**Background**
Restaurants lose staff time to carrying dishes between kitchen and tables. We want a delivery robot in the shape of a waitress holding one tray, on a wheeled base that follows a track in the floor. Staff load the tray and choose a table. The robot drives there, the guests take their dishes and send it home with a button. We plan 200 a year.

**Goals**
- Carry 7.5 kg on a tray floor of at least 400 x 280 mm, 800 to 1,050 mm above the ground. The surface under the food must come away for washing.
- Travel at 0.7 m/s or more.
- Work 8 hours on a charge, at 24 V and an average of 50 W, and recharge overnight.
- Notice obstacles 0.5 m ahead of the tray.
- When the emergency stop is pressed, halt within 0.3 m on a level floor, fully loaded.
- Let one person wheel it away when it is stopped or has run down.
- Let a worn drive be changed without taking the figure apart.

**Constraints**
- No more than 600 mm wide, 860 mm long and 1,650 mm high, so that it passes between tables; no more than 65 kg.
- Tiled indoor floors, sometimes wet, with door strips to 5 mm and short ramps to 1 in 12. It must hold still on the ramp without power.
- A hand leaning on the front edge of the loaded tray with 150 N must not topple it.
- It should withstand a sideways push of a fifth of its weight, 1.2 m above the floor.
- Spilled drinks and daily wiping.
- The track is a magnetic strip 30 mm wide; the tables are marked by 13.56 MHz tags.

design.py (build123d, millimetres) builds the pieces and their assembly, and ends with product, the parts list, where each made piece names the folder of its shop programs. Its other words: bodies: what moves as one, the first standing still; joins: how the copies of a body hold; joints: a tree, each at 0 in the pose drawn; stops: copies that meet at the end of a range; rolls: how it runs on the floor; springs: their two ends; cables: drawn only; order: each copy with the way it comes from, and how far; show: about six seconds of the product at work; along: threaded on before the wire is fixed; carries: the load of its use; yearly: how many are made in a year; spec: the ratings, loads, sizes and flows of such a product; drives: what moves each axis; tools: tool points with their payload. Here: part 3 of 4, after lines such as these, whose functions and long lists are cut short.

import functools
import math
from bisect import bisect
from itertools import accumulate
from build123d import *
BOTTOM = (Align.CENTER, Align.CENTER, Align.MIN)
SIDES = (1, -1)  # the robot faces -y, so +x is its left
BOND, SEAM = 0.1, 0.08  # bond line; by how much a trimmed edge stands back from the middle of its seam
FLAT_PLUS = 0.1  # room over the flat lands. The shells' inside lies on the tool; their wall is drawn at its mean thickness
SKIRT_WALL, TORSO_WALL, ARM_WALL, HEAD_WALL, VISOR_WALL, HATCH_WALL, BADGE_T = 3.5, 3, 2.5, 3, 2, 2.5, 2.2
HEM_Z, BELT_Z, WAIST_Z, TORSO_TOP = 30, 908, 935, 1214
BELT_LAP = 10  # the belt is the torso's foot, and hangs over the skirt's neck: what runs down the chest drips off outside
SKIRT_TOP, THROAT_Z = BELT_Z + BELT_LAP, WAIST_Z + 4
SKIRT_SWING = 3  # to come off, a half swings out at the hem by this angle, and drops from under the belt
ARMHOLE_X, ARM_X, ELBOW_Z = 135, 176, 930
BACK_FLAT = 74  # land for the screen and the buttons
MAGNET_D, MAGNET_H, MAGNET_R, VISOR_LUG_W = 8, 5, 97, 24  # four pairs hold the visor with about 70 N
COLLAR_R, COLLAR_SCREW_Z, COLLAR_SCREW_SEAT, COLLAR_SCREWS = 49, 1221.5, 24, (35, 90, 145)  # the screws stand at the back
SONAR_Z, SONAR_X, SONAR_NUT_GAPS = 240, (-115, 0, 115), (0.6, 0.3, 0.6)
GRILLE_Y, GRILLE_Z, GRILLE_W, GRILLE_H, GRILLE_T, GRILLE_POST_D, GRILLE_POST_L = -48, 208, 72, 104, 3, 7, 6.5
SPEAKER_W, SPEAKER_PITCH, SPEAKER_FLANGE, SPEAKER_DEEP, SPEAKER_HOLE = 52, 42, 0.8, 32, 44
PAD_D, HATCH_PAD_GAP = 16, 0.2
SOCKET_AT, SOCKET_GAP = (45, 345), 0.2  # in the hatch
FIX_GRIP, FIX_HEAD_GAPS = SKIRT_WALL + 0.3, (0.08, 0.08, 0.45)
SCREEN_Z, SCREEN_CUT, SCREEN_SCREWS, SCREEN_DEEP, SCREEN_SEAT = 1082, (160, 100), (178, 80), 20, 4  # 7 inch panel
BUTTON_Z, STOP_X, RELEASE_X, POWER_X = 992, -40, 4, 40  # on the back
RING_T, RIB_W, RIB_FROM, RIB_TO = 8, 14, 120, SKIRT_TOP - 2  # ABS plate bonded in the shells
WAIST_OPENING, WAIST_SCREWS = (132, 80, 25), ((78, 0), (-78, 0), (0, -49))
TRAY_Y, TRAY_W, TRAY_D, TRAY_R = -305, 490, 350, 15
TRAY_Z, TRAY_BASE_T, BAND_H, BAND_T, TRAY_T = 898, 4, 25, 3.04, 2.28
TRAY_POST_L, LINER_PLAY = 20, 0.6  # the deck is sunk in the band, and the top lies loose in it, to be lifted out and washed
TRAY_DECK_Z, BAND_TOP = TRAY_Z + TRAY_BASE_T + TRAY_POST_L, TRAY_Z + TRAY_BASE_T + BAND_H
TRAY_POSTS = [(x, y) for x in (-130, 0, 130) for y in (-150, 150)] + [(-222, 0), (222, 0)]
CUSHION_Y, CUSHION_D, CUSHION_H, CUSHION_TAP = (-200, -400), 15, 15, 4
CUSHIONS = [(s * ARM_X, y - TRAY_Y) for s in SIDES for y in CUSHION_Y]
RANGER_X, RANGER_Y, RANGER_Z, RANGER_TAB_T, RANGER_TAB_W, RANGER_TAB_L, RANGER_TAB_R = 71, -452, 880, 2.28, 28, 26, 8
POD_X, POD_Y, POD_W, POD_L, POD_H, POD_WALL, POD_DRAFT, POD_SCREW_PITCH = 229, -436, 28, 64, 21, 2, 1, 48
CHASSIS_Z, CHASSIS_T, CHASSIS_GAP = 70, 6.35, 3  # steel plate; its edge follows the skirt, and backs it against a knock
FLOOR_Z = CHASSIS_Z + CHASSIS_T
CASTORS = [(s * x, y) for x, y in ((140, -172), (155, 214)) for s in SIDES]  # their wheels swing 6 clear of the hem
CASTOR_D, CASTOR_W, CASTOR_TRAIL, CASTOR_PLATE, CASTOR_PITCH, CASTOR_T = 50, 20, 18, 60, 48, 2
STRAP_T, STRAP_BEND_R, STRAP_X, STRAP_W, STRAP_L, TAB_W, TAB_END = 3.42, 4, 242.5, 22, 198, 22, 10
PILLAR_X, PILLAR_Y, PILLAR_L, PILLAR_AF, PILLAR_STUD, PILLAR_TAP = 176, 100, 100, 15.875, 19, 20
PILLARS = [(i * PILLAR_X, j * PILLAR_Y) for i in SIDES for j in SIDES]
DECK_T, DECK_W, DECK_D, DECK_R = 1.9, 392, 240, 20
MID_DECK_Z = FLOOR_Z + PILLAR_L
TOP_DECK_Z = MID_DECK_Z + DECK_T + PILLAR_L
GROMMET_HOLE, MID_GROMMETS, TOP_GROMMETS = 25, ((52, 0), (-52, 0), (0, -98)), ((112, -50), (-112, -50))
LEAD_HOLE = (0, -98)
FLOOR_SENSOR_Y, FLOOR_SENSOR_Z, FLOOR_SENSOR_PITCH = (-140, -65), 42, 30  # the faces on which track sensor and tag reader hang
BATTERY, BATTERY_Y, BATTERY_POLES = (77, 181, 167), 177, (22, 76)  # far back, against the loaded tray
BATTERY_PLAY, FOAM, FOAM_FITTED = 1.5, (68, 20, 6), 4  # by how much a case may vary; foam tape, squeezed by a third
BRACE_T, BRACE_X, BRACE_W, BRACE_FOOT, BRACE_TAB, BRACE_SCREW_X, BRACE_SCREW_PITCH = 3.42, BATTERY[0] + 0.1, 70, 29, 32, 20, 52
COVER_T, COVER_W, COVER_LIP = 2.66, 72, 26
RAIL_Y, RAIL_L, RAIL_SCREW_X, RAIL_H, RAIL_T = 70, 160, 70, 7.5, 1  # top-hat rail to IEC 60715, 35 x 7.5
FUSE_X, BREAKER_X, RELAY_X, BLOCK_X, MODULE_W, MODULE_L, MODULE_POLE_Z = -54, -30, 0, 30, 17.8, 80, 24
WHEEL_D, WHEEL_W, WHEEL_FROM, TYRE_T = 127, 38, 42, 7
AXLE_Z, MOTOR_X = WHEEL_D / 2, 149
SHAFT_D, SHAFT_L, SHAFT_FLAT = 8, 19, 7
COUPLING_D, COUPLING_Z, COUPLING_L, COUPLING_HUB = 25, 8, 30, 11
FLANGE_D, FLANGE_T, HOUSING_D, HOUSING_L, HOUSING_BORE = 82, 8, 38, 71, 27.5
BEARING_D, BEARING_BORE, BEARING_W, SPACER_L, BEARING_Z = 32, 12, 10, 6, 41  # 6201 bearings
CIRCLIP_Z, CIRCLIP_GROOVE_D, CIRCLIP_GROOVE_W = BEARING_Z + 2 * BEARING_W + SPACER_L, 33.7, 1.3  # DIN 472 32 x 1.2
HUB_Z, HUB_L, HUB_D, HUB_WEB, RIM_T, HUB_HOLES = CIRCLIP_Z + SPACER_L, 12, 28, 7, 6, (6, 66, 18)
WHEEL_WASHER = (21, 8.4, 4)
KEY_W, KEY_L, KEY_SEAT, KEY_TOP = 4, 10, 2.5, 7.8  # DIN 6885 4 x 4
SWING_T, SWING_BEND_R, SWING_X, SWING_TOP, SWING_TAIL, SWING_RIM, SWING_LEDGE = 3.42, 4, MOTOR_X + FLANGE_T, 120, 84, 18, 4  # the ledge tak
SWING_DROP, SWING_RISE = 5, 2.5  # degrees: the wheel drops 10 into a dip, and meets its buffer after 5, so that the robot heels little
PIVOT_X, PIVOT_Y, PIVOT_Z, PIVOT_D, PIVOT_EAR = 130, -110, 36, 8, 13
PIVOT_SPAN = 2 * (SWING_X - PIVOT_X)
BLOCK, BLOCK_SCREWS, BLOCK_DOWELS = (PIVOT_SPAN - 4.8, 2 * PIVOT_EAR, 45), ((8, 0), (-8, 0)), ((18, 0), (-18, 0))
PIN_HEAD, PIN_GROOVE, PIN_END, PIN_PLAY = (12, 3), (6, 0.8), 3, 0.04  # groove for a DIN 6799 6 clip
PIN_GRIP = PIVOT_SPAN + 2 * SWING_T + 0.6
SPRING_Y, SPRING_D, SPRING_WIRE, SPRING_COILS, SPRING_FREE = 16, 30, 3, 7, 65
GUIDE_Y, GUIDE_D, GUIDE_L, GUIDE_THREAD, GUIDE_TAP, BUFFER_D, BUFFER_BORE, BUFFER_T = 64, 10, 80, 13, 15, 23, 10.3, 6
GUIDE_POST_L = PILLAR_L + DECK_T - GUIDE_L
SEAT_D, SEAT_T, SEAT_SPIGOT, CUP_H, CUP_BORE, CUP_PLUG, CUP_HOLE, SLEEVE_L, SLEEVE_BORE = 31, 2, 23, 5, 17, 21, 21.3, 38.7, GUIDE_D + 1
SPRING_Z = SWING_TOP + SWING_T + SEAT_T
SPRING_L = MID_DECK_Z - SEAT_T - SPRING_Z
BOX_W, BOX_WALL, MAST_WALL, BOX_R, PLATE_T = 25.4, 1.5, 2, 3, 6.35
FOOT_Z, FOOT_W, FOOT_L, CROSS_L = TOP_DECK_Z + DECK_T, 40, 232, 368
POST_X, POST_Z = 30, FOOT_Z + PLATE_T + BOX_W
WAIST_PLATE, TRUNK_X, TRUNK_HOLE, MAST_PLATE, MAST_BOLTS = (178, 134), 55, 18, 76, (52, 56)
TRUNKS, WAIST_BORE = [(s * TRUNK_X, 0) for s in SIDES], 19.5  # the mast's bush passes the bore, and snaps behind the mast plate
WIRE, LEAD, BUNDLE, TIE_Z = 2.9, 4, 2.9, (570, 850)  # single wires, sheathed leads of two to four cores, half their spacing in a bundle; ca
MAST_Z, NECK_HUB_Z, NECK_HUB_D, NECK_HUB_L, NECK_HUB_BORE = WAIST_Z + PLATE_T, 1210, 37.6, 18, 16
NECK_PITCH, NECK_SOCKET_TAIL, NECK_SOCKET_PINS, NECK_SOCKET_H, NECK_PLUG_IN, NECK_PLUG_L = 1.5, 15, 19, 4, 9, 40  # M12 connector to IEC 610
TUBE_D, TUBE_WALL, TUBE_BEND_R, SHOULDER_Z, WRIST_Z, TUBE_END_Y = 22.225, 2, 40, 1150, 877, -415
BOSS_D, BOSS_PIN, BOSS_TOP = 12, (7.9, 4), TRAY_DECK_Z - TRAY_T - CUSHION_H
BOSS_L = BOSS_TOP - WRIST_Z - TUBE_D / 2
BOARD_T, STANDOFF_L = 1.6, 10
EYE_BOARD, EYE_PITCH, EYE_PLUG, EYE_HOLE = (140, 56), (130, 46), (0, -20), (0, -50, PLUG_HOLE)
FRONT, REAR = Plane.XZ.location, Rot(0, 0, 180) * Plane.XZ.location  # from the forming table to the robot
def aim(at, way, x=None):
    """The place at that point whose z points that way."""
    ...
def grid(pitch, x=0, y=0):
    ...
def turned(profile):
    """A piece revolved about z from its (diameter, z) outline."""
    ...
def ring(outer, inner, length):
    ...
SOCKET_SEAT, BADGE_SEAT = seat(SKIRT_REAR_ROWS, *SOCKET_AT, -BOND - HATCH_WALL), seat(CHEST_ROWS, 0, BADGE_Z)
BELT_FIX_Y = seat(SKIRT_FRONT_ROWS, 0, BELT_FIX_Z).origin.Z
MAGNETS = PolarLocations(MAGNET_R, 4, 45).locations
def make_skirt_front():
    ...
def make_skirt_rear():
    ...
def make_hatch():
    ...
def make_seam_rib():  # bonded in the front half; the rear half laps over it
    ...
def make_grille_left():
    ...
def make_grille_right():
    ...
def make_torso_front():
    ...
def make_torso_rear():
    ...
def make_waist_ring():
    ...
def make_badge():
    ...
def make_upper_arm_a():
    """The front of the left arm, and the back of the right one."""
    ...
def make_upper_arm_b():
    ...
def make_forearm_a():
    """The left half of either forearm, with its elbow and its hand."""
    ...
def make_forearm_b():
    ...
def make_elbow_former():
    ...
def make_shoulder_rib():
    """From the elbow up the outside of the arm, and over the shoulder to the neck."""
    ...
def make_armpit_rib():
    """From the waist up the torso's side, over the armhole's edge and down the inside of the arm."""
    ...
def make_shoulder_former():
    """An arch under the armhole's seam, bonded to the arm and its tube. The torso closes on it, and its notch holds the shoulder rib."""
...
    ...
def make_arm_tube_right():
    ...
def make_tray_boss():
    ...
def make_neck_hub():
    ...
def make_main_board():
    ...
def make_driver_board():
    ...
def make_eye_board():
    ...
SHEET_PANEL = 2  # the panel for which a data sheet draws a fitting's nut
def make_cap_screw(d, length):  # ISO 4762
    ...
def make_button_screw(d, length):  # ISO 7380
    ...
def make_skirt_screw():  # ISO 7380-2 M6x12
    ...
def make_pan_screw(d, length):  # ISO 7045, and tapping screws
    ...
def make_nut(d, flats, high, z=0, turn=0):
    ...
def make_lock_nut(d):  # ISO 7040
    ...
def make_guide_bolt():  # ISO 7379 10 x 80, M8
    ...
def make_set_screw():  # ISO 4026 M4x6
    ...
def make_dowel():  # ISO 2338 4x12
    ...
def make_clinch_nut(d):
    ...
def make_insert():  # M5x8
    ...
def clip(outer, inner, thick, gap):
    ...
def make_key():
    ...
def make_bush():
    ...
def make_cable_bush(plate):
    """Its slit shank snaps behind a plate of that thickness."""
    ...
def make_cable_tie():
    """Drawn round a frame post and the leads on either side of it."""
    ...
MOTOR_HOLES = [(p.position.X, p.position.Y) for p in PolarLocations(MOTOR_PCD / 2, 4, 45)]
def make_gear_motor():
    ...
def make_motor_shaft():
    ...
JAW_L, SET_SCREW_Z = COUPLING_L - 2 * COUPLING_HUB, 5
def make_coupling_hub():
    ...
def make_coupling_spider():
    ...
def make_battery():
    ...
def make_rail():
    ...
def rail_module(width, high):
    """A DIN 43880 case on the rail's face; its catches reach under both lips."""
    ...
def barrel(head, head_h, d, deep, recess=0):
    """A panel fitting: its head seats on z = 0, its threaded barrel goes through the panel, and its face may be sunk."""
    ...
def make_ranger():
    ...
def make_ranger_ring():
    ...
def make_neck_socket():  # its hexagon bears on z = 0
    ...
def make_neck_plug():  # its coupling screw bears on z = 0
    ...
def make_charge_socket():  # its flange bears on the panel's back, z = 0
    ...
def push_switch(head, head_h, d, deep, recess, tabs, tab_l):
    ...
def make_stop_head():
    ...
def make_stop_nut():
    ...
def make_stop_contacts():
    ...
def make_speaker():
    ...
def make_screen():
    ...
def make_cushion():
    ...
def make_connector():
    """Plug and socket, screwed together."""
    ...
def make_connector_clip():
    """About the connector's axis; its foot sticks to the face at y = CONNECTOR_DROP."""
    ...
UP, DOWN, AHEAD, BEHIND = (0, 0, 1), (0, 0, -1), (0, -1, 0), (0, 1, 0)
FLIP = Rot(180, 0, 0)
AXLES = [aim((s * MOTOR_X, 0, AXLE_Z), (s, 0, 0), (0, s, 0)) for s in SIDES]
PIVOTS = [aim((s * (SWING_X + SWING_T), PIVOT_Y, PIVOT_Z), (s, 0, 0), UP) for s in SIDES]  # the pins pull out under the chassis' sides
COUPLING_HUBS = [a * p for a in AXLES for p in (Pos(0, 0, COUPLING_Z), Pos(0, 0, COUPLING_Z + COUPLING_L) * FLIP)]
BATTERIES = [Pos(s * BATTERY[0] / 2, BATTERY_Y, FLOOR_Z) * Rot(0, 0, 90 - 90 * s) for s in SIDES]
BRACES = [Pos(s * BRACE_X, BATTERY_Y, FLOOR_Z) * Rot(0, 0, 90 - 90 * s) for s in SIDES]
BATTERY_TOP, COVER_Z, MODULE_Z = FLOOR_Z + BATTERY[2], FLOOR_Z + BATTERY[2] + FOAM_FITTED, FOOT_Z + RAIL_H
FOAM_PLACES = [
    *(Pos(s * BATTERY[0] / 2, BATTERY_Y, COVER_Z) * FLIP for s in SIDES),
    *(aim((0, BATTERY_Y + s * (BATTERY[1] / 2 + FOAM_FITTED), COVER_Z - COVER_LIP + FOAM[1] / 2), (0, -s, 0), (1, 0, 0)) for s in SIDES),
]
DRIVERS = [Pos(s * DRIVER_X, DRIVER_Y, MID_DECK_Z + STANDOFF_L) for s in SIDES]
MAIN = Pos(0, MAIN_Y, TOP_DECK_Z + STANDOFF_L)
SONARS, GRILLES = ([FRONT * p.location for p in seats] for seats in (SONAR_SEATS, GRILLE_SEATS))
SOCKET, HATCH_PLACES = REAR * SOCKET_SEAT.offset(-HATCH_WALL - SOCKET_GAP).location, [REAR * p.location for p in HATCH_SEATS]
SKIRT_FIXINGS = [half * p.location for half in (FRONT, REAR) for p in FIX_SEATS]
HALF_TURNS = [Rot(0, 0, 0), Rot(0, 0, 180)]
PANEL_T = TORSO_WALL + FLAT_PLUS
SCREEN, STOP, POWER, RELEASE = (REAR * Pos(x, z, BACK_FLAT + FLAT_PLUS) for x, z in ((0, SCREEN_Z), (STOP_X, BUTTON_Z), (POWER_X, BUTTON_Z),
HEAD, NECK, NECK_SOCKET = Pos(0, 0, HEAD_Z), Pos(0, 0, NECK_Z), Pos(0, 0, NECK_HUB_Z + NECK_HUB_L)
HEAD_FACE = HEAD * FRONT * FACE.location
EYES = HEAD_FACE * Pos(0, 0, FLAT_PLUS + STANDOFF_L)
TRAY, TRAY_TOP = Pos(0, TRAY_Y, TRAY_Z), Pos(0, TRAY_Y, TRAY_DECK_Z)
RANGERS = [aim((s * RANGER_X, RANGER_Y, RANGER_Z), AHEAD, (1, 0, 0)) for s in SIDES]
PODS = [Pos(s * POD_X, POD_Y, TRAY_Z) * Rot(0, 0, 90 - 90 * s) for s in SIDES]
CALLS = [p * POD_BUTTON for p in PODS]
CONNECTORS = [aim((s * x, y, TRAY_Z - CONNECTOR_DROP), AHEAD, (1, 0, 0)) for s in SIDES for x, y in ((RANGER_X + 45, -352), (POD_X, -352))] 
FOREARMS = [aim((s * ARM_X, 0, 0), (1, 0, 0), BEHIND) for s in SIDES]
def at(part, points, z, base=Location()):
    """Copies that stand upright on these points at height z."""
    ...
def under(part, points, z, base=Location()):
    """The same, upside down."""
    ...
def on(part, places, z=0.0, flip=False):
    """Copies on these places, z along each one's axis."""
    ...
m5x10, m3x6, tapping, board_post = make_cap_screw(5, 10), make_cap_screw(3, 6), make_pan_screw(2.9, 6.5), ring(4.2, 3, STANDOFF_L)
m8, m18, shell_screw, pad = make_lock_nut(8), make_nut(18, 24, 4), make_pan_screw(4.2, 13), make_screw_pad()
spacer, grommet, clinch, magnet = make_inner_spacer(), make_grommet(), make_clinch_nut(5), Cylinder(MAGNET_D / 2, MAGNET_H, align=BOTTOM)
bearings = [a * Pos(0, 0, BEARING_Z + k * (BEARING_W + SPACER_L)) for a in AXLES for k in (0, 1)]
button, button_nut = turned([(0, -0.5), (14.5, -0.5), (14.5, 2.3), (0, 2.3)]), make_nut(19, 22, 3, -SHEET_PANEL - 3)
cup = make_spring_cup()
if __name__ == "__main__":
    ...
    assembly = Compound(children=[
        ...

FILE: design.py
        *at(make_dowel(), DOWEL_HOLES, CHASSIS_Z - 6),  # Dowel
        *under(make_pivot_block(), [(s * PIVOT_X, PIVOT_Y) for s in SIDES], CHASSIS_Z),  # Pivot block
        *on(make_bush(), [aim((s * PIVOT_X + k * BLOCK[0] / 2, PIVOT_Y, PIVOT_Z), (k, 0, 0)) for s in SIDES for k in SIDES]),  # Pivot bush
        *at(make_cap_screw(6, 20), BLOCK_HOLES, FLOOR_Z),  # Block screw
        Pos(SWING_X, 0, AXLE_Z) * make_swing_arm_left(),  # Swing arm left-1
        Pos(-SWING_X, 0, AXLE_Z) * make_swing_arm_right(),  # Swing arm right-1
        *on(make_swing_cheek(), [aim((s * (SWING_X - PIVOT_SPAN - SWING_T / 2), 0, AXLE_Z), (1, 0, 0), BEHIND) for s in SIDES]),  # Swing cheek
        *on(make_pivot_pin(), PIVOTS),  # Pivot pin
        *on(clip(12, PIN_GROOVE[0], 0.7, 5), PIVOTS, -PIN_GRIP - 0.75),  # Pivot clip
        *on(make_gear_motor(), AXLES),  # Gear motor
        *on(make_motor_shaft(), AXLES),  # Motor shaft
        *on(make_coupling_hub(), COUPLING_HUBS),  # Coupling hub
        *on(make_set_screw(), [p * aim((SHAFT_FLAT - SHAFT_D / 2 + 6, 0, SET_SCREW_Z), (1, 0, 0)) for p in COUPLING_HUBS]),  # Set screw
        *on(make_coupling_spider(), AXLES, COUPLING_Z + COUPLING_HUB),  # Coupling spider
        *on(make_bearing_housing(), AXLES),  # Bearing housing
        *on(make_cap_screw(5, 20), [a * Pos(x, y) for a in AXLES for x, y in MOTOR_HOLES], FLANGE_T + SWING_T),  # Motor screw
        *on(make_axle(), AXLES),  # Axle
        *on(ring(18.4, BEARING_BORE, BEARING_W), bearings),  # Bearing inner ring
        *on(ring(BEARING_D, 19, BEARING_W), bearings),  # Bearing outer ring
        *on(spacer, bearings, BEARING_W),  # Inner spacer
        *on(make_outer_spacer(), AXLES, BEARING_Z + BEARING_W),  # Outer spacer
        *on(clip(CIRCLIP_GROOVE_D, 27.5, 1.2, 6), AXLES, CIRCLIP_Z),  # Circlip
        *on(make_key(), [a * Pos(BEARING_BORE / 2 - KEY_SEAT, 0) for a in AXLES], KEY_Z),  # Key
        *on(make_wheel_hub(), AXLES),  # Wheel hub
        *on(make_tyre(), AXLES, WHEEL_FROM),  # Tyre
        *on(ring(*WHEEL_WASHER), AXLES, HUB_Z + HUB_L),  # Wheel washer
        *on(m8, AXLES, HUB_Z + HUB_L + WHEEL_WASHER[2]),  # Wheel nut
        *at(make_guide_post(), GUIDES, FLOOR_Z),  # Guide post
        *[Pos(x, y, z) * part for part in [make_buffer()] for z in (FLOOR_Z + GUIDE_POST_L, MID_DECK_Z - SLEEVE_L - BUFFER_T) for x, y in GUIDES],  # Buffer
        *[*at(cup, SPRING_SEATS, SWING_TOP + SWING_T), *under(cup, SPRING_SEATS, MID_DECK_Z)],  # Spring cup
        *at(make_spring(), SPRING_SEATS, SPRING_Z),  # Spring
        *under(make_buffer_sleeve(), GUIDES, MID_DECK_Z),  # Buffer sleeve
        *at(make_guide_bolt(), GUIDES, MID_DECK_Z + DECK_T),  # Guide bolt
        *[Pos(x, y, z) * part for part in [make_pillar()] for z in (FLOOR_Z, MID_DECK_Z + DECK_T) for x, y in PILLARS],  # Pillar
        *under(m8, GUIDES + PILLARS, CHASSIS_Z),  # Stud nut
        *on(make_side_strap(), [turn * Pos(STRAP_X, 0) for turn in HALF_TURNS], FLOOR_Z),  # Side strap
        *at(make_cap_screw(6, 12), STRAP_HOLES, FLOOR_Z + STRAP_T),  # Strap screw
        Pos(0, 0, MID_DECK_Z) * make_middle_deck(),  # Middle deck-1
        Pos(0, 0, TOP_DECK_Z) * make_top_deck(),  # Top deck-1
        *[*at(grommet, MID_GROMMETS, MID_DECK_Z + DECK_T), *at(grommet, TOP_GROMMETS, FOOT_Z)],  # Grommet
        *[*at(board_post, DRIVER_POSTS, MID_DECK_Z), *at(board_post, MAIN_POSTS, TOP_DECK_Z)],  # Board standoff
        *on(make_driver_board(), DRIVERS),  # Driver board
        MAIN * make_main_board(),  # Main board-1
        *[*at(m3x6, DRIVER_POSTS, MID_DECK_Z + STANDOFF_L + BOARD_T), *at(m3x6, MAIN_POSTS, TOP_DECK_Z + STANDOFF_L + BOARD_T)],  # Board screw
        *on(make_battery(), BATTERIES),  # Battery
        *on(make_battery_brace(), BRACES),  # Battery brace
        *at(m5x10, BRACE_HOLES, FLOOR_Z + BRACE_T),  # Brace screw
        Pos(0, BATTERY_Y, COVER_Z) * make_battery_cover(),  # Battery cover-1
        *on(Box(*FOAM, align=BOTTOM), FOAM_PLACES),  # Battery pad
        *at(m5x10, [(s * (BRACE_X + BRACE_SCREW_X), BATTERY_Y) for s in SIDES], COVER_Z + COVER_T),  # Cover screw
        *[*under(clinch, [(s * (BRACE_X + BRACE_SCREW_X), BATTERY_Y) for s in SIDES], COVER_Z - BRACE_T), *under(clinch, [(s * RAIL_SCREW_X, RAIL_Y) for s in SIDES], TOP_DECK_Z)],  # Clinch nut
        Pos(0, RAIL_Y, FOOT_Z) * make_rail(),  # Rail-1
        *at(make_button_screw(5, 8), [(s * RAIL_SCREW_X, RAIL_Y) for s in SIDES], FOOT_Z + RAIL_T),  # Rail screw
        Pos(FUSE_X, RAIL_Y, MODULE_Z) * rail_module(MODULE_W, 55),  # Fuse-1
        Pos(BREAKER_X, RAIL_Y, MODULE_Z) * rail_module(MODULE_W, 62),  # Breaker-1
        Pos(RELAY_X, RAIL_Y, MODULE_Z) * rail_module(2 * MODULE_W, 58),  # Relay-1
        Pos(BLOCK_X, RAIL_Y, MODULE_Z) * rail_module(MODULE_W, 42),  # Minus terminal-1
        *at(make_frame_foot(), [(s * PILLAR_X, 0) for s in SIDES], FOOT_Z),  # Frame foot
        aim((-CROSS_L / 2, 0, POST_Z - BOX_W / 2), (1, 0, 0), BEHIND) * make_cross_rail(),  # Cross rail-1
        *at(make_frame_post(), [(s * POST_X, 0) for s in SIDES], POST_Z),  # Frame post
        Pos(0, 0, WAIST_Z - PLATE_T) * make_waist_plate(),  # Waist plate-1
        *on(make_belt_bracket(), [turn * Pos(0, FIX_GRIP - BELT_FIX_Y) for turn in HALF_TURNS], WAIST_Z - PLATE_T),  # Belt bracket
        Pos(*LEAD_HOLE, FLOOR_Z) * FLIP * make_cable_bush(CHASSIS_T),  # Chassis bush-1
        *at(make_cable_bush(PLATE_T), TRUNKS, WAIST_Z - PLATE_T),  # Waist bush
        *on(make_cable_tie(), [turn * Pos(POST_X, 0, z) for turn in HALF_TURNS for z in TIE_Z]),  # Cable tie
        *at(make_cap_screw(8, 20), PILLARS, FOOT_Z + PLATE_T),  # Frame screw
        FRONT * make_skirt_front(),  # Skirt front-1
        REAR * make_skirt_rear(),  # Skirt rear-1
        *on(make_clinch_nut(6), SKIRT_FIXINGS, -FIX_GRIP - STRAP_T, True),  # Skirt nut
        *on(make_skirt_screw(), [p * Pos(0, 0, gap) for p, gap in zip(SKIRT_FIXINGS, 2 * FIX_HEAD_GAPS)]),  # Skirt screw
        *on(make_seam_rib(), [FRONT, REAR]),  # Seam rib
        *on(barrel(22, 2.5, 18, 24, (15, 0.5)), SONARS),  # Sonar
        *[p * Pos(0, 0, -SKIRT_WALL - gap - 4) * m18 for p, gap in zip(SONARS, SONAR_NUT_GAPS)],  # Sonar nut
        GRILLES[0] * make_grille_left(),  # Grille left-1
        GRILLES[1] * make_grille_right(),  # Grille right-1
        *on(make_speaker(), GRILLES, -GRILLE_POST_L),  # Speaker
        *[copy for g in GRILLES for copy in under(tapping, grid((SPEAKER_PITCH, SPEAKER_PITCH)), -GRILLE_POST_L - SPEAKER_FLANGE, g)],  # Speaker screw
        SOCKET * make_charge_socket(),  # Charge socket-1
        *on(make_nut(16, 18, 2, SHEET_PANEL), [SOCKET], SOCKET_GAP + HATCH_WALL - SHEET_PANEL),  # Socket nut
        REAR * make_hatch(),  # Hatch-1

        *[*on(pad, HATCH_PLACES, -HATCH_WALL - BOND - SKIRT_WALL - HATCH_PAD_GAP, True), *under(pad, grid(SCREEN_SCREWS), -PANEL_T - BOND, SCREEN)],  # Screw pad
        *on(shell_screw, HATCH_PLACES),  # Hatch screw
        Pos(0, 0, WAIST_Z) * make_waist_ring(),  # Waist ring-1
        *at(make_insert(), WAIST_SCREWS, WAIST_Z + RING_T),  # Waist insert
        *under(make_cap_screw(5, 12), WAIST_SCREWS, WAIST_Z - PLATE_T),  # Waist screw
        Pos(0, 0, WAIST_Z) * make_mast_plate(),  # Mast plate-1
        *under(make_cap_screw(6, 14), grid(MAST_BOLTS), WAIST_Z - PLATE_T),  # Mast screw
        Pos(0, 0, WAIST_Z - PLATE_T) * make_cable_bush(2 * PLATE_T),  # Mast bush-1
        Pos(0, 0, MAST_Z) * make_mast(),  # Mast-1
        Pos(0, 0, SHOULDER_Z) * make_arm_tube_left(),  # Arm tube left-1
        Pos(0, 0, SHOULDER_Z) * make_arm_tube_right(),  # Arm tube right-1
        *at(make_tray_boss(), CUSHIONS, BOSS_TOP - BOSS_L, Pos(0, TRAY_Y)),  # Tray boss
        Pos(0, 0, NECK_HUB_Z) * make_neck_hub(),  # Neck hub-1
        NECK_SOCKET * make_neck_socket(),  # Neck socket-1
        NECK_SOCKET * Pos(0, 0, NECK_SOCKET_H) * make_neck_plug(),  # Neck plug-1
        *on(make_elbow_former(), [Pos(s * ARM_X, 0, ELBOW_Z) * Rot(0, 90 - 90 * s, 0) for s in SIDES]),  # Elbow former
        *on(make_shoulder_former(), [aim((s * ARMHOLE_X, 0, SHOULDER_Z), (s, 0, 0), (0, s, 0)) for s in SIDES]),  # Shoulder former
        *on(make_shoulder_rib(), [FRONT, REAR]),  # Shoulder rib
        *on(make_armpit_rib(), [FRONT, REAR]),  # Armpit rib
        *on(make_forearm_keel(), FOREARMS),  # Forearm keel
        *on(make_crook_rib(), FOREARMS),  # Crook rib
        FRONT * make_torso_front(),  # Torso front-1
        REAR * make_torso_rear(),  # Torso rear-1
        FRONT * BADGE_SEAT.location * make_badge(),  # Badge-1
        SCREEN * make_screen(),  # Touch screen-1
        *at(shell_screw, grid(SCREEN_SCREWS), SCREEN_SEAT, SCREEN),  # Screen screw
        STOP * barrel(29.5, 11, 22, 13, (18.3, 6)),  # Stop body-1
        STOP * make_stop_head(),  # Stop head-1
        STOP * make_stop_contacts(),  # Stop contacts-1
        *on(make_stop_nut(), [STOP], SHEET_PANEL - PANEL_T),  # Stop nut
        POWER * push_switch(22, 2, 19, 30, (14.7, 5.1), (-4.75, 0, 4.75), 7),  # Power switch-1
        POWER * button,  # Power button-1
        *on(button_nut, [POWER], SHEET_PANEL - PANEL_T),  # Power nut
        RELEASE * push_switch(22, 2, 19, 30, (14.7, 5.1), (-6, -2, 2, 6), 7),  # Release switch-1
        RELEASE * button,  # Release button-1
        *on(button_nut, [RELEASE], SHEET_PANEL - PANEL_T),  # Release nut
        *on(make_upper_arm_a(), [FRONT, REAR]),  # Upper arm A
        *on(make_upper_arm_b(), [FRONT, REAR]),  # Upper arm B
        *on(make_forearm_a(), FOREARMS),  # Forearm A
        *on(make_forearm_b(), [aim((s * ARM_X, 0, 0), (-1, 0, 0), AHEAD) for s in SIDES]),  # Forearm B
        NECK * make_collar(),  # Collar-1
        *on(make_cap_screw(5, 12), [NECK * p for p in COLLAR_SEATS], COLLAR_SCREW_SEAT),  # Head screw
        HEAD * FRONT * make_head_front(),  # Head front-1
        HEAD * REAR * make_head_rear(),  # Head rear-1
        *on(make_head_rib(), [HEAD * FRONT, HEAD * REAR]),  # Head rib
        HEAD_FACE * make_visor(),  # Visor-1
        *on(make_visor_lug(), [HEAD_FACE * p for p in MAGNETS]),  # Visor lug
        *[copy for z in (-HEAD_WALL, MAGNET_H - HEAD_WALL) for copy in on(magnet, [HEAD_FACE * p for p in MAGNETS], z)],  # Magnet
        *at(make_nut(3, 5.5, STANDOFF_L, turn=30), grid(EYE_PITCH), FLAT_PLUS, HEAD_FACE),  # Eye post
        EYES * make_eye_board(),  # Eye board-1
        *under(make_pan_screw(3, 8), grid(EYE_PITCH), -HEAD_WALL, HEAD_FACE),  # Post screw
        *at(make_pan_screw(3, 6), grid(EYE_PITCH), BOARD_T, EYES),  # Eye screw
        *at(make_cushion(), CUSHIONS, BOSS_TOP, Pos(0, TRAY_Y)),  # Cushion
        TRAY_TOP * make_tray_deck(),  # Tray deck-1
        *on(make_tray_band(), [TRAY * turn for turn in HALF_TURNS], TRAY_BASE_T),  # Tray band
        *on(make_tray_handle(), [TRAY * turn * Pos(TRAY_W / 2, 0) for turn in HALF_TURNS], BAND_TOP - TRAY_Z - 2),  # Tray handle
        *under(ring(7.1, 4, TRAY_POST_L), TRAY_POSTS, 0, TRAY_TOP),  # Tray standoff
        TRAY * make_tray_base(),  # Tray base-1
        *under(make_button_screw(4, 10), TRAY_POSTS, 0, TRAY),  # Tray base screw
        TRAY_TOP * make_tray_top(),  # Tray top-1
        *at(make_button_screw(4, 6), CUSHIONS, 0, TRAY_TOP),  # Tray screw
        *at(make_ranger_bracket(), [(s * RANGER_X, RANGER_Y) for s in SIDES], TRAY_Z),  # Ranger bracket
        *under(make_pan_screw(3, 12), RANGER_HOLES, -RANGER_TAB_T, TRAY),  # Bracket screw
        *at(make_lock_nut(3), RANGER_HOLES, TRAY_BASE_T, TRAY),  # Bracket nut
        *on(make_ranger(), RANGERS),  # Ranger
        *on(make_ranger_ring(), RANGERS),  # Ranger ring
        *on(m18, RANGERS, -RANGER_TAB_T - 4),  # Ranger nut
        *on(make_button_pod(), PODS),  # Button pod
        *at(make_pan_screw(2.9, 13), POD_HOLES, TRAY_BASE_T, TRAY),  # Pod screw
        *on(push_switch(14, 1.5, 12, 18, (9.2, 4.1), (-2.5, 2.5), 5), CALLS),  # Return switch
        *on(turned([(0, -1), (9, -1), (9, 1.8), (0, 1.8)]), CALLS),  # Return button
        *on(make_nut(12, 14, 3, -SHEET_PANEL - 3), CALLS, SHEET_PANEL - POD_WALL),  # Return nut
        *on(make_connector_clip(), CONNECTORS),  # Connector clip
        *on(make_connector(), CONNECTORS),  # Tray connector
    ])


# ---------------------------------------------------------------- The product
def c(name, *numbers):
    """Names of copies: these numbers, or all from 1 to -n."""
    return [f"{name}-{k}" for k in (range(1, 1 - numbers[0]) if numbers[0] < 0 else numbers)]


def spot(place, x=0.0, y=0.0, z=0.0):
    return [round(v, 3) for v in (place * Pos(x, y, z)).position]


def axis(place, sign=1):
    return [round(sign * v, 5) for v in place.z_axis.direction]


def put(names, way=None, travel=40, **more):
    """Steps of the order: one for a copy, or for copies that go in together."""
    step = {"put": [names] if isinstance(names, str) else list(names), **more}
    return step | {"from": list(way), "travel": travel} if way else step


def group(name, steps, way=None, travel=40, **more):
    return [{"group": name, "steps": steps}, put("@" + name, way, travel, **more)]


def through_window(name, off):
    return put(name, path=[[0, -off, 0], [0, 0, SCREEN_Z - BUTTON_Z], [0, off + BACK_FLAT, 0]])


def under_belt(side, travel):
    """The way of the skirt's front (-1) or rear half."""
    return {"turn": {"at": [0, side * BELT_FIX_Y, SKIRT_TOP], "axis": [side, 0, 0], "angle": SKIRT_SWING}, "path": [[0, 0, -BELT_LAP - 1], [0, side * travel, 0]]}


def thread(male, d, pitch, start, end):
    return {"male": male, "d": d, "pitch": pitch, "from": list(start), "to": list(end)}


def shank(d, pitch, start, end, male=True):
    return [thread(male, d, pitch, (0, 0, start), (0, 0, end))]


def unit(name, material, finish, grams, threads=()):
    return {"bought": name, "material": material, "finish": finish, "grams": grams} | ({"threads": list(threads)} if threads else {})


WHITE, RED, BLACK, STEEL, ALU, SHEET_ALU = "#f4f4f4 paint", "#e3141b paint", "#1c1c1e plastic", "mild steel S235", "aluminium 6061-T6", "aluminium 5052-H32"
MADE = {
    ("ABS", WHITE): "Skirt rear, Hatch, Torso front, Torso rear, Upper arm A, Upper arm B, Forearm A, Forearm B, Head front, Head rear",
    ("ABS", RED): "Skirt front, Collar",  # with a red apron painted over most of its front
    ("ABS", "white plastic"): "Seam rib, Screw pad, Waist ring, Elbow former, Shoulder former, Shoulder rib, Armpit rib, Forearm keel, Crook rib, Head rib",
    ("ABS", BLACK): "Grille left, Grille right, Tray top, Tray base, Visor lug",
    ("ABS", "#9a9ea0 plastic"): "Button pod",
    ("ABS", "#39406e plastic"): "Badge",
    ("acrylic", "#3a3238 plastic"): "Visor",  # smoked, so that the lit eyes shine through
    (SHEET_ALU, "aluminium"): "Tray band, Tray deck, Tray handle, Ranger bracket, Sensor hanger",
    (ALU, "aluminium"): "Pivot block, Bearing housing, Wheel hub",
    (STEEL, "dark grey paint"): "Chassis, Middle deck, Buffer sleeve, Top deck, Battery brace, Battery cover, Frame foot, Cross rail, Frame post, Waist plate, Belt bracket, Mast plate, Mast, Tray boss, Neck hub",
    ("structural steel S355", "dark grey paint"): "Arm tube left, Arm tube right",
    (STEEL, "zinc steel"): "Swing arm left, Swing arm right, Swing cheek, Side strap, Skid",
    ("free-cutting steel 11SMnPb30", "zinc steel"): "Pillar, Guide post",
    ("steel C45", "blackened steel"): "Axle, Inner spacer, Outer spacer",
    ("stainless steel 303", "stainless steel"): "Pivot pin",
    ("acetal (POM)", "white plastic"): "Spring cup",
    ("spring steel", "blackened steel"): "Spring",
    ("TPU", "#c8641e plastic"): "Tyre",
    ("rubber NR", "black rubber"): "Buffer",
    ("FR4", "green"): "Main board, Driver board, Eye board",
}
# Head, waist, post, skirt and tray base screws touch ABS, which thread-locking compound cracks: they have a nylon patch to DIN 267-28, and go in dry.
STANDARD = {  # other machine screws without a lock nut, set screws and studs in tapped holes are fitted with thread-locking compound
    "ISO4762 M3x6": "Board screw", "ISO4762 M4x10": "Sensor screw", "ISO4762 M5x10": "Hanger screw, Brace screw, Cover screw", "ISO4762 M5x12": "Head screw, Waist screw", "ISO4762 M5x20": "Motor screw",
    "ISO4762 M6x10": "Castor screw", "ISO4762 M6x12": "Strap screw, Skid screw", "ISO4762 M6x14": "Mast screw", "ISO4762 M6x20": "Block screw", "ISO4762 M8x20": "Frame screw",
    "ISO7380 M4x6": "Tray screw", "ISO7380 M4x10": "Tray base screw", "ISO7380 M5x8": "Rail screw", "ISO4026 M4x6": "Set screw",
    "ISO7045 M3x6": "Eye screw", "ISO7045 M3x8": "Post screw", "ISO7045 M3x12": "Bracket screw",
    "TAPPING 2.9x6.5": "Speaker screw", "TAPPING 2.9x13": "Pod screw", "TAPPING 4.2x13": "Hatch screw, Screen screw",
    "ISO10511 M3": "Bracket nut", "ISO7040 M8": "Wheel nut, Stud nut", "DIN6799 6": "Pivot clip", "ISO2338 4x12": "Dowel", "MAGNET 8x5": "Magnet",
    "INSERT M5x8": "Waist insert", "CLINCH M5": "Clinch nut", "CLINCH M6": "Skirt nut", "STANDOFF M3x10": "Board standoff", "STANDOFF M4x20": "Tray standoff",
    "BEARING 6201": "Bearing inner ring, Bearing outer ring",  # 2RS: with rubber seals on both sides
}
MOTOR = "dc gear motor 60 mm, 24 V, 40 W, 25:1, 128 rpm, 2.4 N m, with thermal cut-out, Hall encoder and spring-applied brake 0.12 N m, 24 V, 3 W"
CASTOR = "swivel castor, top plate 60 x 60, 50 x 20 rubber, 18 offset, 40 kg"
STOP_SWITCH = "emergency stop button 22 mm, 40 mm head, twist release, 1 NC"
POWER_SWITCH, RETURN_SWITCH = "panel push button 19 mm, latching, flush, 5 A", "panel push button 12 mm, momentary, flush, 2 A"
RELEASE_SWITCH = "panel push button 19 mm, momentary, flush, 2 poles, 5 A"
CHARGE_SOCKET = "GX aviation connector, 16 mm panel socket, 3 pins, 125 V, 7 A"
FLOOR_THREADS = [thread(False, 4, 0.7, (s * FLOOR_SENSOR_PITCH / 2, 0, 0), (s * FLOOR_SENSOR_PITCH / 2, -10, 0)) for s in SIDES]
UNITS = {
    "Gear motor": unit(MOTOR, "steel and aluminium", "black paint", 1500, [thread(False, 5, 0.8, (x, y, 0), (x, y, -12)) for x, y in MOTOR_HOLES]),
    "Motor shaft": unit(MOTOR, "steel C45", "steel", 11),
    "Coupling hub": unit("jaw coupling hub 25 mm, bore 8", "aluminium", "aluminium", 15, [thread(False, 4, 0.7, (COUPLING_D / 2, 0, SET_SCREW_Z), (SHAFT_D / 2, 0, SET_SCREW_Z))]),
    "Coupling spider": unit("jaw coupling spider 25 mm, 98 Shore A, 9 N m", "TPU", "red plastic", 3),
    "Castor plate": unit(CASTOR, "zinc steel", "zinc steel", 86),
    "Castor fork": unit(CASTOR, "zinc steel", "zinc steel", 93),
    "Castor wheel": unit(CASTOR, "rubber", "grey", 33),
    "Pivot bush": unit("flanged sintered bush 8 x 12 x 12, flange 16 x 2", "sintered bronze", "bronze", 6),
    "Circlip": unit("bore circlip DIN 472 32 x 1.2, groove 33.7 x 1.3", "spring steel", "blackened steel", 2.3) | {"flexible": True},
    "Wheel washer": unit("heavy washer DIN 7349 8.4 x 21 x 4", "zinc steel", "zinc steel", 9.1),
    "Skirt screw": unit("flanged button head screw ISO 7380-2 M6 x 12", "zinc steel", "zinc steel", 4.2, shank(6, 1, 0, -12)),
    "Chassis bush": unit("snap bush for an 18 mm hole, bore 15, panels to 6.4 mm", "PA6", "black plastic", 1),
    "Waist bush": unit("snap bush for an 18 mm hole, bore 15, panels to 6.4 mm", "PA6", "black plastic", 1),
    "Mast bush": unit("snap bush for an 18 mm hole, bore 15, panels to 12.7 mm", "PA6", "black plastic", 1.4),
    "Cable tie": unit("nylon cable tie, 4.8 wide, 200 long", "PA6", "black plastic", 1.45),
    "Battery pad": unit("self-adhesive EPDM foam tape 20 x 6, cut to 68", "foam", "black rubber", 1),
    "Key": unit("parallel key DIN 6885 A 4 x 4 x 10", "steel C45", "steel", 1.2),
    "Guide bolt": unit("shoulder screw ISO 7379 10 x 80, M8", "alloy steel 42CrMo4", "blackened steel", 62, shank(8, 1.25, -GUIDE_L, -GUIDE_L - GUIDE_THREAD)),
    "Grommet": unit("rubber grommet for a 25 mm hole, 25 x 19, 2 mm panel", "rubber", "black rubber", 3),
    "Battery": unit("sealed lead-acid battery 12 V, 22 Ah, 181 x 77 x 167", "ABS and lead", "#26282b plastic", 6400),
    "Track sensor": unit("magnetic guide sensor, 16 points, 24 V, 1 W", "aluminium", "black paint", 120, FLOOR_THREADS),
    "Tag reader": unit("RFID reader 13.56 MHz, 24 V, 1 W", "ABS", "blue plastic", 110, FLOOR_THREADS),
    "Rail": unit("top-hat rail IEC 60715 35 x 7.5, 160 long", "zinc steel", "zinc steel", 55),
    "Fuse": unit("rail fuse holder with 10 x 38 fuse, 20 A", "PA6", "light grey plastic", 65),
    "Breaker": unit("dc circuit breaker, 1 pole, 16 A", "PA6", "white plastic", 110),
    "Relay": unit("rail power relay, coil 24 V 2 W, 25 A", "PA6", "light grey plastic", 190),
    "Minus terminal": unit("rail distribution terminal block, 63 A", "PA6", "blue plastic", 60),
    "Sonar": unit("ultrasonic range sensor M18, 0.05 to 1.3 m, with trigger input, 24 V, 0.5 W", "ABS", "black plastic", 20, shank(18, 1, 0, -20)),
    "Sonar nut": unit("sensor nut M18 x 1", "PA6", "black plastic", 2, shank(18, 1, 0, 4, False)),
    "Ranger": unit("infrared proximity sensor M18, 0.8 m, 24 V, 0.5 W", "ABS", "black plastic", 25, shank(18, 1, 11, -30)),
    "Ranger nut": unit("sensor nut M18 x 1", "PA6", "black plastic", 2, shank(18, 1, 0, 4, False)),
    "Ranger ring": unit("slotted round nut M18 x 1", "PA6", "black plastic", 1, shank(18, 1, 0, 4, False)),
    "Neck socket": unit("screw-in socket M12 A, 3 pins, with hexagon and thread M16 x 1.5, 250 V, 4 A", "nickel brass", "nickel", 20, shank(NECK_HUB_BORE, NECK_PITCH, 0, -NECK_SOCKET_TAIL) + shank(12, 1, NECK_SOCKET_H, NECK_SOCKET_H - NECK_PLUG_IN - 0.5, False)),
    "Neck plug": unit("moulded cable plug M12 A, 3 pins, straight, 250 V, 4 A", "PA6", "black plastic", 12, shank(12, 1, 0, -NECK_PLUG_IN)),
    "Speaker": unit("loudspeaker 52 mm, square frame, 8 ohm, 5 W", "zinc steel", "black paint", 106),
    "Charge socket": unit(CHARGE_SOCKET, "zinc alloy, nickel plated", "nickel", 12, shank(16, 1, 0, 11.5)),
    "Socket nut": unit(CHARGE_SOCKET, "nickel brass", "nickel", 1.4, shank(16, 1, SHEET_PANEL, SHEET_PANEL + 2, False)),
    "Touch screen": unit("serial touch screen 7 inch, 800 x 480, 24 V, 5 W", "ABS and glass", "#14161c plastic", 420),
    "Stop body": unit(STOP_SWITCH, "PA6", "yellow plastic", 14, shank(22, 1.5, -0.5, -13)),
    "Stop head": unit(STOP_SWITCH, "PA6", "red plastic", 14),
    "Stop contacts": unit(STOP_SWITCH, "PA6", "grey plastic", 17),
    "Stop nut": unit(STOP_SWITCH, "PA6", "grey plastic", 4, shank(22, 1.5, -SHEET_PANEL, -SHEET_PANEL - 6, False)),
    "Power switch": unit(POWER_SWITCH, "stainless steel 304", "stainless steel", 21.6, shank(19, 1, 0, -16)),
    "Power button": unit(POWER_SWITCH, "stainless steel 304", "stainless steel", 3.6),
    "Power nut": unit(POWER_SWITCH, "nickel brass", "nickel", 4.2, shank(19, 1, -SHEET_PANEL, -SHEET_PANEL - 3, False)),
    "Release switch": unit(RELEASE_SWITCH, "stainless steel 304", "stainless steel", 21.6, shank(19, 1, 0, -16)),
    "Release button": unit(RELEASE_SWITCH, "stainless steel 304", "stainless steel", 3.6),
    "Release nut": unit(RELEASE_SWITCH, "nickel brass", "nickel", 4.2, shank(19, 1, -SHEET_PANEL, -SHEET_PANEL - 3, False)),
    "Return switch": unit(RETURN_SWITCH, "stainless steel 304", "stainless steel", 5, shank(12, 0.75, 0, -12)),
    "Return button": unit(RETURN_SWITCH, "stainless steel 304", "stainless steel", 0.8),
    "Return nut": unit(RETURN_SWITCH, "nickel brass", "nickel", 1.1, shank(12, 0.75, -SHEET_PANEL, -SHEET_PANEL - 3, False)),
    "Tray connector": unit("sealed inline connector M8, plug and socket, 3 pins, IP67", "PA6", "black plastic", 7),
    "Connector clip": unit("self-adhesive cable clip for 10 mm", "PA6", "black plastic", 0.6),
    "Eye post": unit("hexagon standoff M3 x 10, female-female, 5.5 across flats, brass", "brass", "brass", 1.8, shank(3, 0.5, 0, STANDOFF_L, False)),
    "Cushion": unit("rubber buffer mount 15 x 15 M4, stud 10 mm and tapped hole", "zinc steel and rubber", "black", 7.6, shank(4, 0.7, 0, -10) + shank(4, 0.7, CUSHION_H, CUSHION_H - CUSHION_TAP, False)),
}
pieces = {name: {"folder": name.lower().replace(" ", "_"), "material": material, "finish": finish} for (material, finish), names in MADE.items() for name in names.split(", ")}
pieces |= {name: {"bought": size} for size, names in STANDARD.items() for name in names.split(", ")} | UNITS
for name, length, tap in (("Pillar", PILLAR_L, PILLAR_TAP), ("Guide post", GUIDE_POST_L, GUIDE_TAP)):
    pieces[name]["threads"] = shank(8, 1.25, -2, -PILLAR_STUD) + shank(8, 1.25, length, length - tap, False)
pieces["Neck hub"]["threads"] = shank(NECK_HUB_BORE, NECK_PITCH, NECK_HUB_L, 0, False)

bodies, joints, stops, springs, drives, joins = {"frame": []}, [], [], [], [], []
drive_steps = []
for k, (side, s) in enumerate(zip(("left", "right"), SIDES), 1):
    arm, pair, out, inward = f"Swing arm {side}-1", (2 * k - 1, 2 * k), (s, 0, 0), (-s, 0, 0)
    one = lambda *names: [f"{name}-{k}" for name in names]
    motor_screws = c("Motor screw", *range(4 * k - 3, 4 * k + 1))
    bodies[f"{side} arm"] = [arm, *one("Swing cheek", "Gear motor", "Bearing housing", "Outer spacer", "Circlip", "Spring cup", "Pivot pin", "Pivot clip"), *c("Bearing outer ring", *pair), *motor_screws]
    bodies[f"{side} wheel"] = [*one("Axle", "Motor shaft", "Coupling spider", "Key", "Wheel hub", "Tyre", "Wheel washer", "Wheel nut"), *(n for name in ("Coupling hub", "Set screw", "Bearing inner ring", "Inner spacer") for n in c(name, *pair))]
    joints += [
        {"name": f"{side} suspension", "type": "hinge", "on": "frame", "moves": f"{side} arm", "at": [s * PIVOT_X, PIVOT_Y, PIVOT_Z], "axis": [1, 0, 0], "range": [-SWING_DROP, SWING_RISE]},
        {"name": f"{side} wheel", "type": "hinge", "on": f"{side} arm", "moves": f"{side} wheel", "at": spot(AXLES[k - 1], z=WHEEL_FROM + WHEEL_W / 2), "axis": [1, 0, 0]},
    ]
    stops += [{"joint": f"{side} suspension", "at": -SWING_DROP, "between": [arm, f"Buffer-{k}"]}, {"joint": f"{side} suspension", "at": SWING_RISE, "between": [arm, f"Buffer-{k + 2}"]}]
    springs.append({"copy": f"Spring-{k}", "from": [f"{side} arm", [s * PIVOT_X, SPRING_Y, SPRING_Z]], "to": ["frame", [s * PIVOT_X, SPRING_Y, SPRING_Z + SPRING_L]]})
    drives.append({"joint": f"{side} wheel", "by": one("Gear motor", "Motor shaft"), "rated": 2.4, "peak": 5, "speed": 636, "brake": True})  # peak: at the driver's 4.6 A; held to 106 of the motor's 128 rpm, 0.7 m/s, for the stop
    joins += [[f"Swing cheek-{k}", arm, "weld"], [f"Tyre-{k}", f"Wheel hub-{k}", "overmould"], [f"Buffer-{k}", f"Guide post-{k}", "glue"], [f"Buffer-{k + 2}", f"Buffer sleeve-{k}", "glue"], *([n, f"Pivot block-{k}", "press"] for n in c("Pivot bush", *pair)), *([n, "Chassis-1", "press"] for n in c("Dowel", *pair))]
    bearing = lambda n: [f"Bearing inner ring-{n}", f"Bearing outer ring-{n}"]
    drive_steps += group(f"{side} swing arm", [put(arm), put(one("Swing cheek"), DOWN, 100)], UP, 120)
    drive_steps += [put(one("Pivot pin"), out, 68), put(one("Pivot clip"), DOWN, 8)] + group(f"{side} drive", [
        put(one("Bearing housing")),
        *group(f"{side} axle", [
            put(one("Axle")), put(bearing(pair[0]), out, 60), put(f"Inner spacer-{pair[0]}", out, 50), put(one("Outer spacer"), out, 50), put(bearing(pair[1]), out, 45),
            put(f"Coupling hub-{pair[1]}", inward, 20), put(f"Set screw-{pair[1]}", (0, s, 0), 12), put(one("Coupling spider"), inward, 15),
        ], out, 60),
        put(one("Circlip"), out, 35),
        *group(f"{side} motor", [put(one("Gear motor", "Motor shaft")), put(f"Coupling hub-{pair[0]}", out, 20), put(f"Set screw-{pair[0]}", (0, s, 0), 12)], inward, 35),
    ], DOWN, 120) + [
        put(motor_screws, out, 90), put(f"Inner spacer-{pair[1]}", out, 35), put(one("Key"), (0, s, 0), 10),
        *group(f"{side} tyred wheel", [put(one("Wheel hub")), put(one("Tyre"), in_place="poured")], out, 60),  # the tyre is injection-moulded on its hub, and has no way in
        put(one("Wheel washer"), out, 20), put(one("Wheel nut"), out, 20),
    ]

for k, (x, y) in enumerate(CASTORS, 1):
    bodies |= {f"castor {k}": c("Castor fork", k), f"castor wheel {k}": c("Castor wheel", k)}
    joints += [
        {"name": f"swivel {k}", "type": "hinge", "on": "frame", "moves": f"castor {k}", "at": [x, y, CHASSIS_Z], "axis": UP},
        {"name": f"castor wheel {k}", "type": "hinge", "on": f"castor {k}", "moves": f"castor wheel {k}", "at": [x, y + CASTOR_TRAIL, CASTOR_D / 2], "axis": [1, 0, 0]},
    ]
for name, copy, place, travel in (
    ("stop", "Stop head-1", STOP, 5), ("power", "Power button-1", POWER, 2.5), ("release", "Release button-1", RELEASE, 2.5),
    ("left return", "Return button-1", CALLS[0], 1.5), ("right return", "Return button-2", CALLS[1], 1.5),
):
    bodies[name] = [copy]
    joints.append({"name": name, "type": "slide", "on": "frame", "moves": name, "at": spot(place), "axis": axis(place, -1), "range": [0, travel]})

MODULES = ["Fuse-1", "Breaker-1", "Relay-1", "Minus terminal-1"]
LEFT_ARM, RIGHT_ARM = ["Upper arm A-1", "Upper arm B-2", "Forearm A-1", "Forearm B-1"], ["Upper arm B-1", "Upper arm A-2", "Forearm A-2", "Forearm B-2"]
TOGETHER = {
    "press": [
        *((n, "Middle deck-1") for n in c("Board standoff", -8)), *((n, "Top deck-1") for n in c("Board standoff", *range(9, 15)) + c("Clinch nut", 3, 4)),
        *zip(c("Clinch nut", 1, 2), c("Battery brace", -2)), *((n, "Tray deck-1") for n in c("Tray standoff", -8)),
        *zip(c("Skirt nut", -6), ("Side strap-1", "Side strap-2", "Belt bracket-1", "Side strap-2", "Side strap-1", "Belt bracket-2")),
        *((n, "Waist ring-1") for n in c("Waist insert", -3)),  # knurled, and melted in
    ],
    "snap": [*((n, "Rail-1") for n in MODULES), ("Chassis bush-1", "Chassis-1"), *((n, "Waist plate-1") for n in c("Waist bush", -2)), ("Mast bush-1", "Mast plate-1"), *zip(c("Tray connector", -4), c("Connector clip", -4))],
    "rests": [("Tray top-1", "Tray deck-1")],
    "tie": list(zip(c("Cable tie", -4), c("Frame post", 1, 1, 2, 2))),
    "magnet": list(zip(c("Magnet", -4), c("Magnet", 5, 6, 7, 8))),
    "weld": [  # MIG on deck and frames, TIG on the tray
        *((n, "Middle deck-1") for n in c("Buffer sleeve", -2)),
        *((n, "Cross rail-1") for n in c("Frame foot", -2) + c("Frame post", -2)), *((n, "Waist plate-1") for n in c("Frame post", -2) + c("Belt bracket", -2)),
        *((n, "Mast-1") for n in ("Mast plate-1", "Arm tube left-1", "Arm tube right-1", "Neck hub-1")),
        *((f"Tray boss-{k}", f"Arm tube {'left' if k < 3 else 'right'}-1") for k in range(1, 5)),
        *((n, "Tray deck-1") for n in c("Tray band", -2)), *((h, b) for h in c("Tray handle", -2) for b in c("Tray band", -2)),
    ],
    "glue": [  # gap-filling methacrylate adhesive; the seams of head and upper body are then filled, sanded and painted over
        *((n, "Skirt front-1") for n in ("Grille left-1", "Grille right-1", *c("Seam rib", -2))), ("Badge-1", "Torso front-1"), *((n, "Battery cover-1") for n in c("Battery pad", -4)),
        *((n, "Skirt rear-1") for n in c("Screw pad", -4)), *((n, "Torso rear-1") for n in c("Screw pad", 5, 6, 7, 8)),
        ("Torso front-1", "Torso rear-1"), ("Torso front-1", "Waist ring-1"), ("Torso rear-1", "Waist ring-1"),
        *(pair for k, (side, (a, b, p, q)) in enumerate((("left", LEFT_ARM), ("right", RIGHT_ARM)), 1) for pair in (
            (a, b), (p, q), (a, "Torso front-1"), (b, "Torso rear-1"), *((n, f"Elbow former-{k}") for n in (a, b, p, q, f"Arm tube {side}-1")),
            *((n, f"{rib}-{k}") for rib in ("Shoulder rib", "Armpit rib") for n in (a, b, "Torso front-1", "Torso rear-1")),
            *((n, f"{rib}-{k}") for rib in ("Forearm keel", "Crook rib") for n in (p, q)), *((n, f"Shoulder former-{k}") for n in (a, b, f"Arm tube {side}-1")),
            *((n, f"Head rib-{k}") for n in ("Head front-1", "Head rear-1")))),
        *((n, "Tray base-1") for n in c("Connector clip", -4)), ("Head front-1", "Head rear-1"), ("Head front-1", "Collar-1"), ("Head rear-1", "Collar-1"),
        *((n, "Head front-1") for n in c("Magnet", -4)), *zip(c("Magnet", 5, 6, 7, 8), c("Visor lug", -4)), *((n, "Visor-1") for n in c("Visor lug", -4)),
    ],
}
joins += [[a, b, how] for how, pairs in TOGETHER.items() for a, b in pairs]

order = [
    put("Chassis-1"),
    *(put([f"Castor {part}-{k}" for part in ("plate", "fork", "wheel")], DOWN) for k in range(1, 5)), put(c("Castor screw", -16), DOWN, 80),
    put(c("Skid", -2), DOWN), put(c("Skid screw", -4), DOWN, 80),
    *(step for k, name in enumerate(("Track sensor-1", "Tag reader-1"), 1) for step in group(name[:-2].lower(), [put(f"Sensor hanger-{k}"), put(name, AHEAD, 20), put(c("Sensor screw", 2 * k - 1, 2 * k), BEHIND, 30)], DOWN)),
    put(c("Hanger screw", -4), DOWN, 60), put(c("Dowel", -4), DOWN, 15), put("Chassis bush-1", UP, 20),
    *(step for k in (1, 2) for step in group(f"pivot {k}", [put(f"Pivot block-{k}"), put(f"Pivot bush-{2 * k - 1}", (1, 0, 0), 15), put(f"Pivot bush-{2 * k}", (-1, 0, 0), 15)], DOWN)),
    put(c("Block screw", -4), UP, 30), put(c("Guide post", -2), UP, 25), put(c("Stud nut", -2), DOWN, 15), put(c("Buffer", -2), UP, 20),
    *drive_steps,
    put(c("Spring cup", -2), UP, 20), put(c("Spring", -2), UP, 20), put(c("Spring cup", 3, 4), UP, 20),
    *(step for k in (1, 2) for step in group(f"brace {k}", [put(f"Battery brace-{k}"), put(f"Clinch nut-{k}", DOWN, 10)], UP)),
    put(c("Brace screw", -4), UP, 30), put(c("Pillar", -4), UP, 25), put(c("Stud nut", 3, 4, 5, 6), DOWN, 15),
    *(step for k, nuts in enumerate(((1, 5), (2, 4)), 1) for step in group(f"strap {k}", [put(f"Side strap-{k}"), *(put(f"Skirt nut-{n}", axis(SKIRT_FIXINGS[n - 1], -1), 10) for n in nuts)], UP)),
    put(c("Strap screw", -8), UP, 20),
    *group("middle deck", [
        put("Middle deck-1"), put(c("Buffer sleeve", -2), DOWN, 20), put(c("Buffer", 3, 4), DOWN, 10),
        put(c("Board standoff", -8), DOWN, 15), put(c("Grommet", -3), UP, 10), put(c("Driver board", -2), UP, 20), put(c("Board screw", -8), UP, 15),
    ], UP, 90),
    put(c("Guide bolt", -2), UP, 100), put("Battery-1", UP, 180), put("Battery-2", UP, 180),
    *group("battery cover", [put("Battery cover-1"), put(c("Battery pad", -4), DOWN, 35)], UP), put(c("Cover screw", -2), UP, 20), put(c("Pillar", 5, 6, 7, 8), UP, 25),
    *group("top deck", [
        put("Top deck-1"), put(c("Board standoff", *range(9, 15)), DOWN, 15), put(c("Clinch nut", 3, 4), DOWN, 10), put(c("Grommet", 4, 5), UP, 10),
        put("Main board-1", UP, 20), put(c("Board screw", *range(9, 15)), UP, 15), put("Rail-1", UP, 20), put(c("Rail screw", -2), UP, 15), *(put(n, UP, 20) for n in MODULES),
    ], UP),
    *group("lower frame", [
        put("Cross rail-1"), put(c("Frame foot", -2), DOWN), put(c("Frame post", -2), UP), put("Waist plate-1", UP), put(c("Belt bracket", -2), DOWN, 20),
        put("Skirt nut-3", BEHIND, 10), put("Skirt nut-6", AHEAD, 10), put(c("Waist bush", -2), DOWN, 20),
    ], UP, 100),
    put(c("Frame screw", -4), UP, 30),
    *group("upper body", [
        put("Mast-1"), put("Mast plate-1", DOWN), put("Neck hub-1", UP), put("Arm tube left-1", (1, 0, 0)), put("Arm tube right-1", (-1, 0, 0)), put(c("Tray boss", -4), UP, 20),
        put(c("Elbow former", -2), BEHIND, 50), put(c("Shoulder former", -2), UP, 50),
        # The arms' leads are now laid along the tubes with their plugs on, and through formers and wrists as the halves close
        *(step for k in (1, 2) for step in (
            *group(f"forearm {k}", [put(f"Forearm A-{k}"), put([f"Forearm keel-{k}", f"Crook rib-{k}"], (-1, 0, 0), 15)], (1, 0, 0), 45), put(f"Forearm B-{k}", (-1, 0, 0), 45))),
        put(c("Shoulder rib", -2), UP, 20), put(c("Armpit rib", -2), AHEAD, 60),
        put(["Upper arm A-1", "Upper arm B-1"], AHEAD, 60), put(["Upper arm A-2", "Upper arm B-2"], BEHIND, 60),
        *group("back", [put("Torso rear-1"), put(c("Screw pad", 5, 6, 7, 8), AHEAD, 20)], BEHIND, 100), put("Torso front-1", AHEAD, 100),
        *group("waist ring", [put("Waist ring-1"), put(c("Waist insert", -3), UP, 15)], DOWN, 20),
        # Filled and painted as one; the buttons' nuts then go in through the screen's window
        put("Badge-1", axis(FRONT * BADGE_SEAT.location), 20), put(["Stop body-1", "Stop head-1"], BEHIND, 20), through_window("Stop nut-1", 20), through_window("Stop contacts-1", 5),
        put(["Power switch-1", "Power button-1"], BEHIND, 45), through_window("Power nut-1", 45),
        put(["Release switch-1", "Release button-1"], BEHIND, 45), through_window("Release nut-1", 45),
        put("Neck socket-1", UP, 30),  # its lead drops down the mast, plug first
    ], UP),
    put(c("Mast screw", -4), DOWN, 140), put(c("Waist screw", -3), DOWN, 140), put("Mast bush-1", path=[[0, 0, -90], [0, -130, -90]]), put(c("Cable tie", -4), in_place="tied"),
    put("Touch screen-1", BEHIND, 30), put(c("Screen screw", -4), BEHIND, 20),
    *group("rear skirt", [put("Skirt rear-1"), put(c("Screw pad", -4), AHEAD, 20)], **under_belt(1, 310)),
    *group("front skirt", [
        put("Skirt front-1"), put(c("Seam rib", -2), BEHIND, 30),
        *(step for k, p in enumerate(SONARS, 1) for step in (put(f"Sonar-{k}", axis(p)), put(f"Sonar nut-{k}", axis(p, -1), 30))),
        *(step for k, (side, p) in enumerate(zip(("left", "right"), GRILLES), 1) for step in (
            put(f"Grille {side}-1", axis(p), 20), put(f"Speaker-{k}", axis(p, -1), 20), put(c("Speaker screw", *range(4 * k - 3, 4 * k + 1)), axis(p, -1)))),
    ], **under_belt(-1, 270)),
    *(put(f"Skirt screw-{k}", axis(p), 20) for k, p in enumerate(SKIRT_FIXINGS, 1)),

    {"group": "head", "steps": [
        put("Head front-1"), put(c("Magnet", -4), axis(HEAD_FACE), 10), put(c("Eye post", -4), axis(HEAD_FACE), 15), put(c("Post screw", -4), axis(HEAD_FACE, -1), 15),
        # The pigtail is laid through the face's hole and out of the neck while the head is open
        put(c("Head rib", -2), BEHIND, 20), put("Head rear-1", BEHIND), put("Collar-1", DOWN, 20), put("Eye board-1", axis(HEAD_FACE), 15), put(c("Eye screw", -4), axis(HEAD_FACE), 15),
        *group("visor", [put("Visor-1"), put(c("Visor lug", -4), axis(HEAD_FACE, -1), 15), put(c("Magnet", 5, 6, 7, 8), axis(HEAD_FACE, -1), 15)], axis(HEAD_FACE), 30),
    ]},
    put("Neck plug-1", UP, 20), put("@head", UP, 90),  # the plug hangs out of the collar, and is screwed in with the head held over the neck
    *(put(f"Head screw-{k}", axis(p)) for k, p in enumerate(COLLAR_SEATS, 1)),
    put(c("Cushion", -4), UP, 20),
    *group("tray", [
        put("Tray deck-1"), put("Tray band-1", AHEAD, 180), put("Tray band-2", BEHIND, 180), put("Tray handle-1", (1, 0, 0)), put("Tray handle-2", (-1, 0, 0)), put(c("Tray standoff", -8), UP, 30),
        *group("tray base", [
            put("Tray base-1"), put(c("Ranger bracket", -2), DOWN, 20), put(c("Bracket screw", -4), DOWN, 30), put(c("Bracket nut", -4), UP, 10),
            put(c("Ranger", -2), AHEAD, 50), put(c("Ranger ring", -2), AHEAD, 20), put(c("Ranger nut", -2), BEHIND, 45),
            *(step for k, p in enumerate(CALLS, 1) for step in group(f"pod {k}", [
                put(f"Button pod-{k}"), put(f"Return nut-{k}", UP, 25), put([f"Return switch-{k}", f"Return button-{k}"], axis(p), 25)], DOWN, 20)),
            put(c("Pod screw", -4), UP, 15), put(c("Connector clip", -4), DOWN, 15),
        ], DOWN, 20),
        put(c("Tray base screw", -8), DOWN, 20),
    ], UP, 60),
    put(c("Tray screw", -4), UP, 20), put(c("Tray connector", -4), DOWN, 15), put("Tray top-1", UP, 20),
    *group("hatch", [put("Hatch-1"), put("Charge socket-1", axis(SOCKET, -1), 20), put("Socket nut-1", axis(SOCKET), 20)], BEHIND),
    *(put(f"Hatch screw-{k}", axis(p), 20) for k, p in enumerate(HATCH_PLACES, 1)),
]


def cable(d, colour, *corners, first="frame"):
    """A lead along these corners, each rounded to BEND diameters. first: the body on which it starts."""
    points = [Vector(p) for p in corners]
    ways = [(b - a).normalized() for a, b in zip(points, points[1:])]
    through = [(points[0], ways[0])]
    for p, u, v in zip(points[1:], ways, ways[1:]):
        r, half = BEND * d, math.radians(u.get_angle(v)) / 2
        arc = [(p - u * r * math.tan(half), u), (p + (v - u).normalized() * r * (1 / math.cos(half) - 1), (u + v).normalized()), (p + v * r * math.tan(half), v)]
        through += arc if half > 0.15 else [(p - u * 6, u), (p + v * 6, v)]
    through.append((points[-1], ways[-1]))
    return {"d": d, "finish": f"{colour} rubber", "through": [["frame" if k else first, [round(x, 2) for x in p], [round(x, 4) for x in way]] for k, (p, way) in enumerate(through)]}
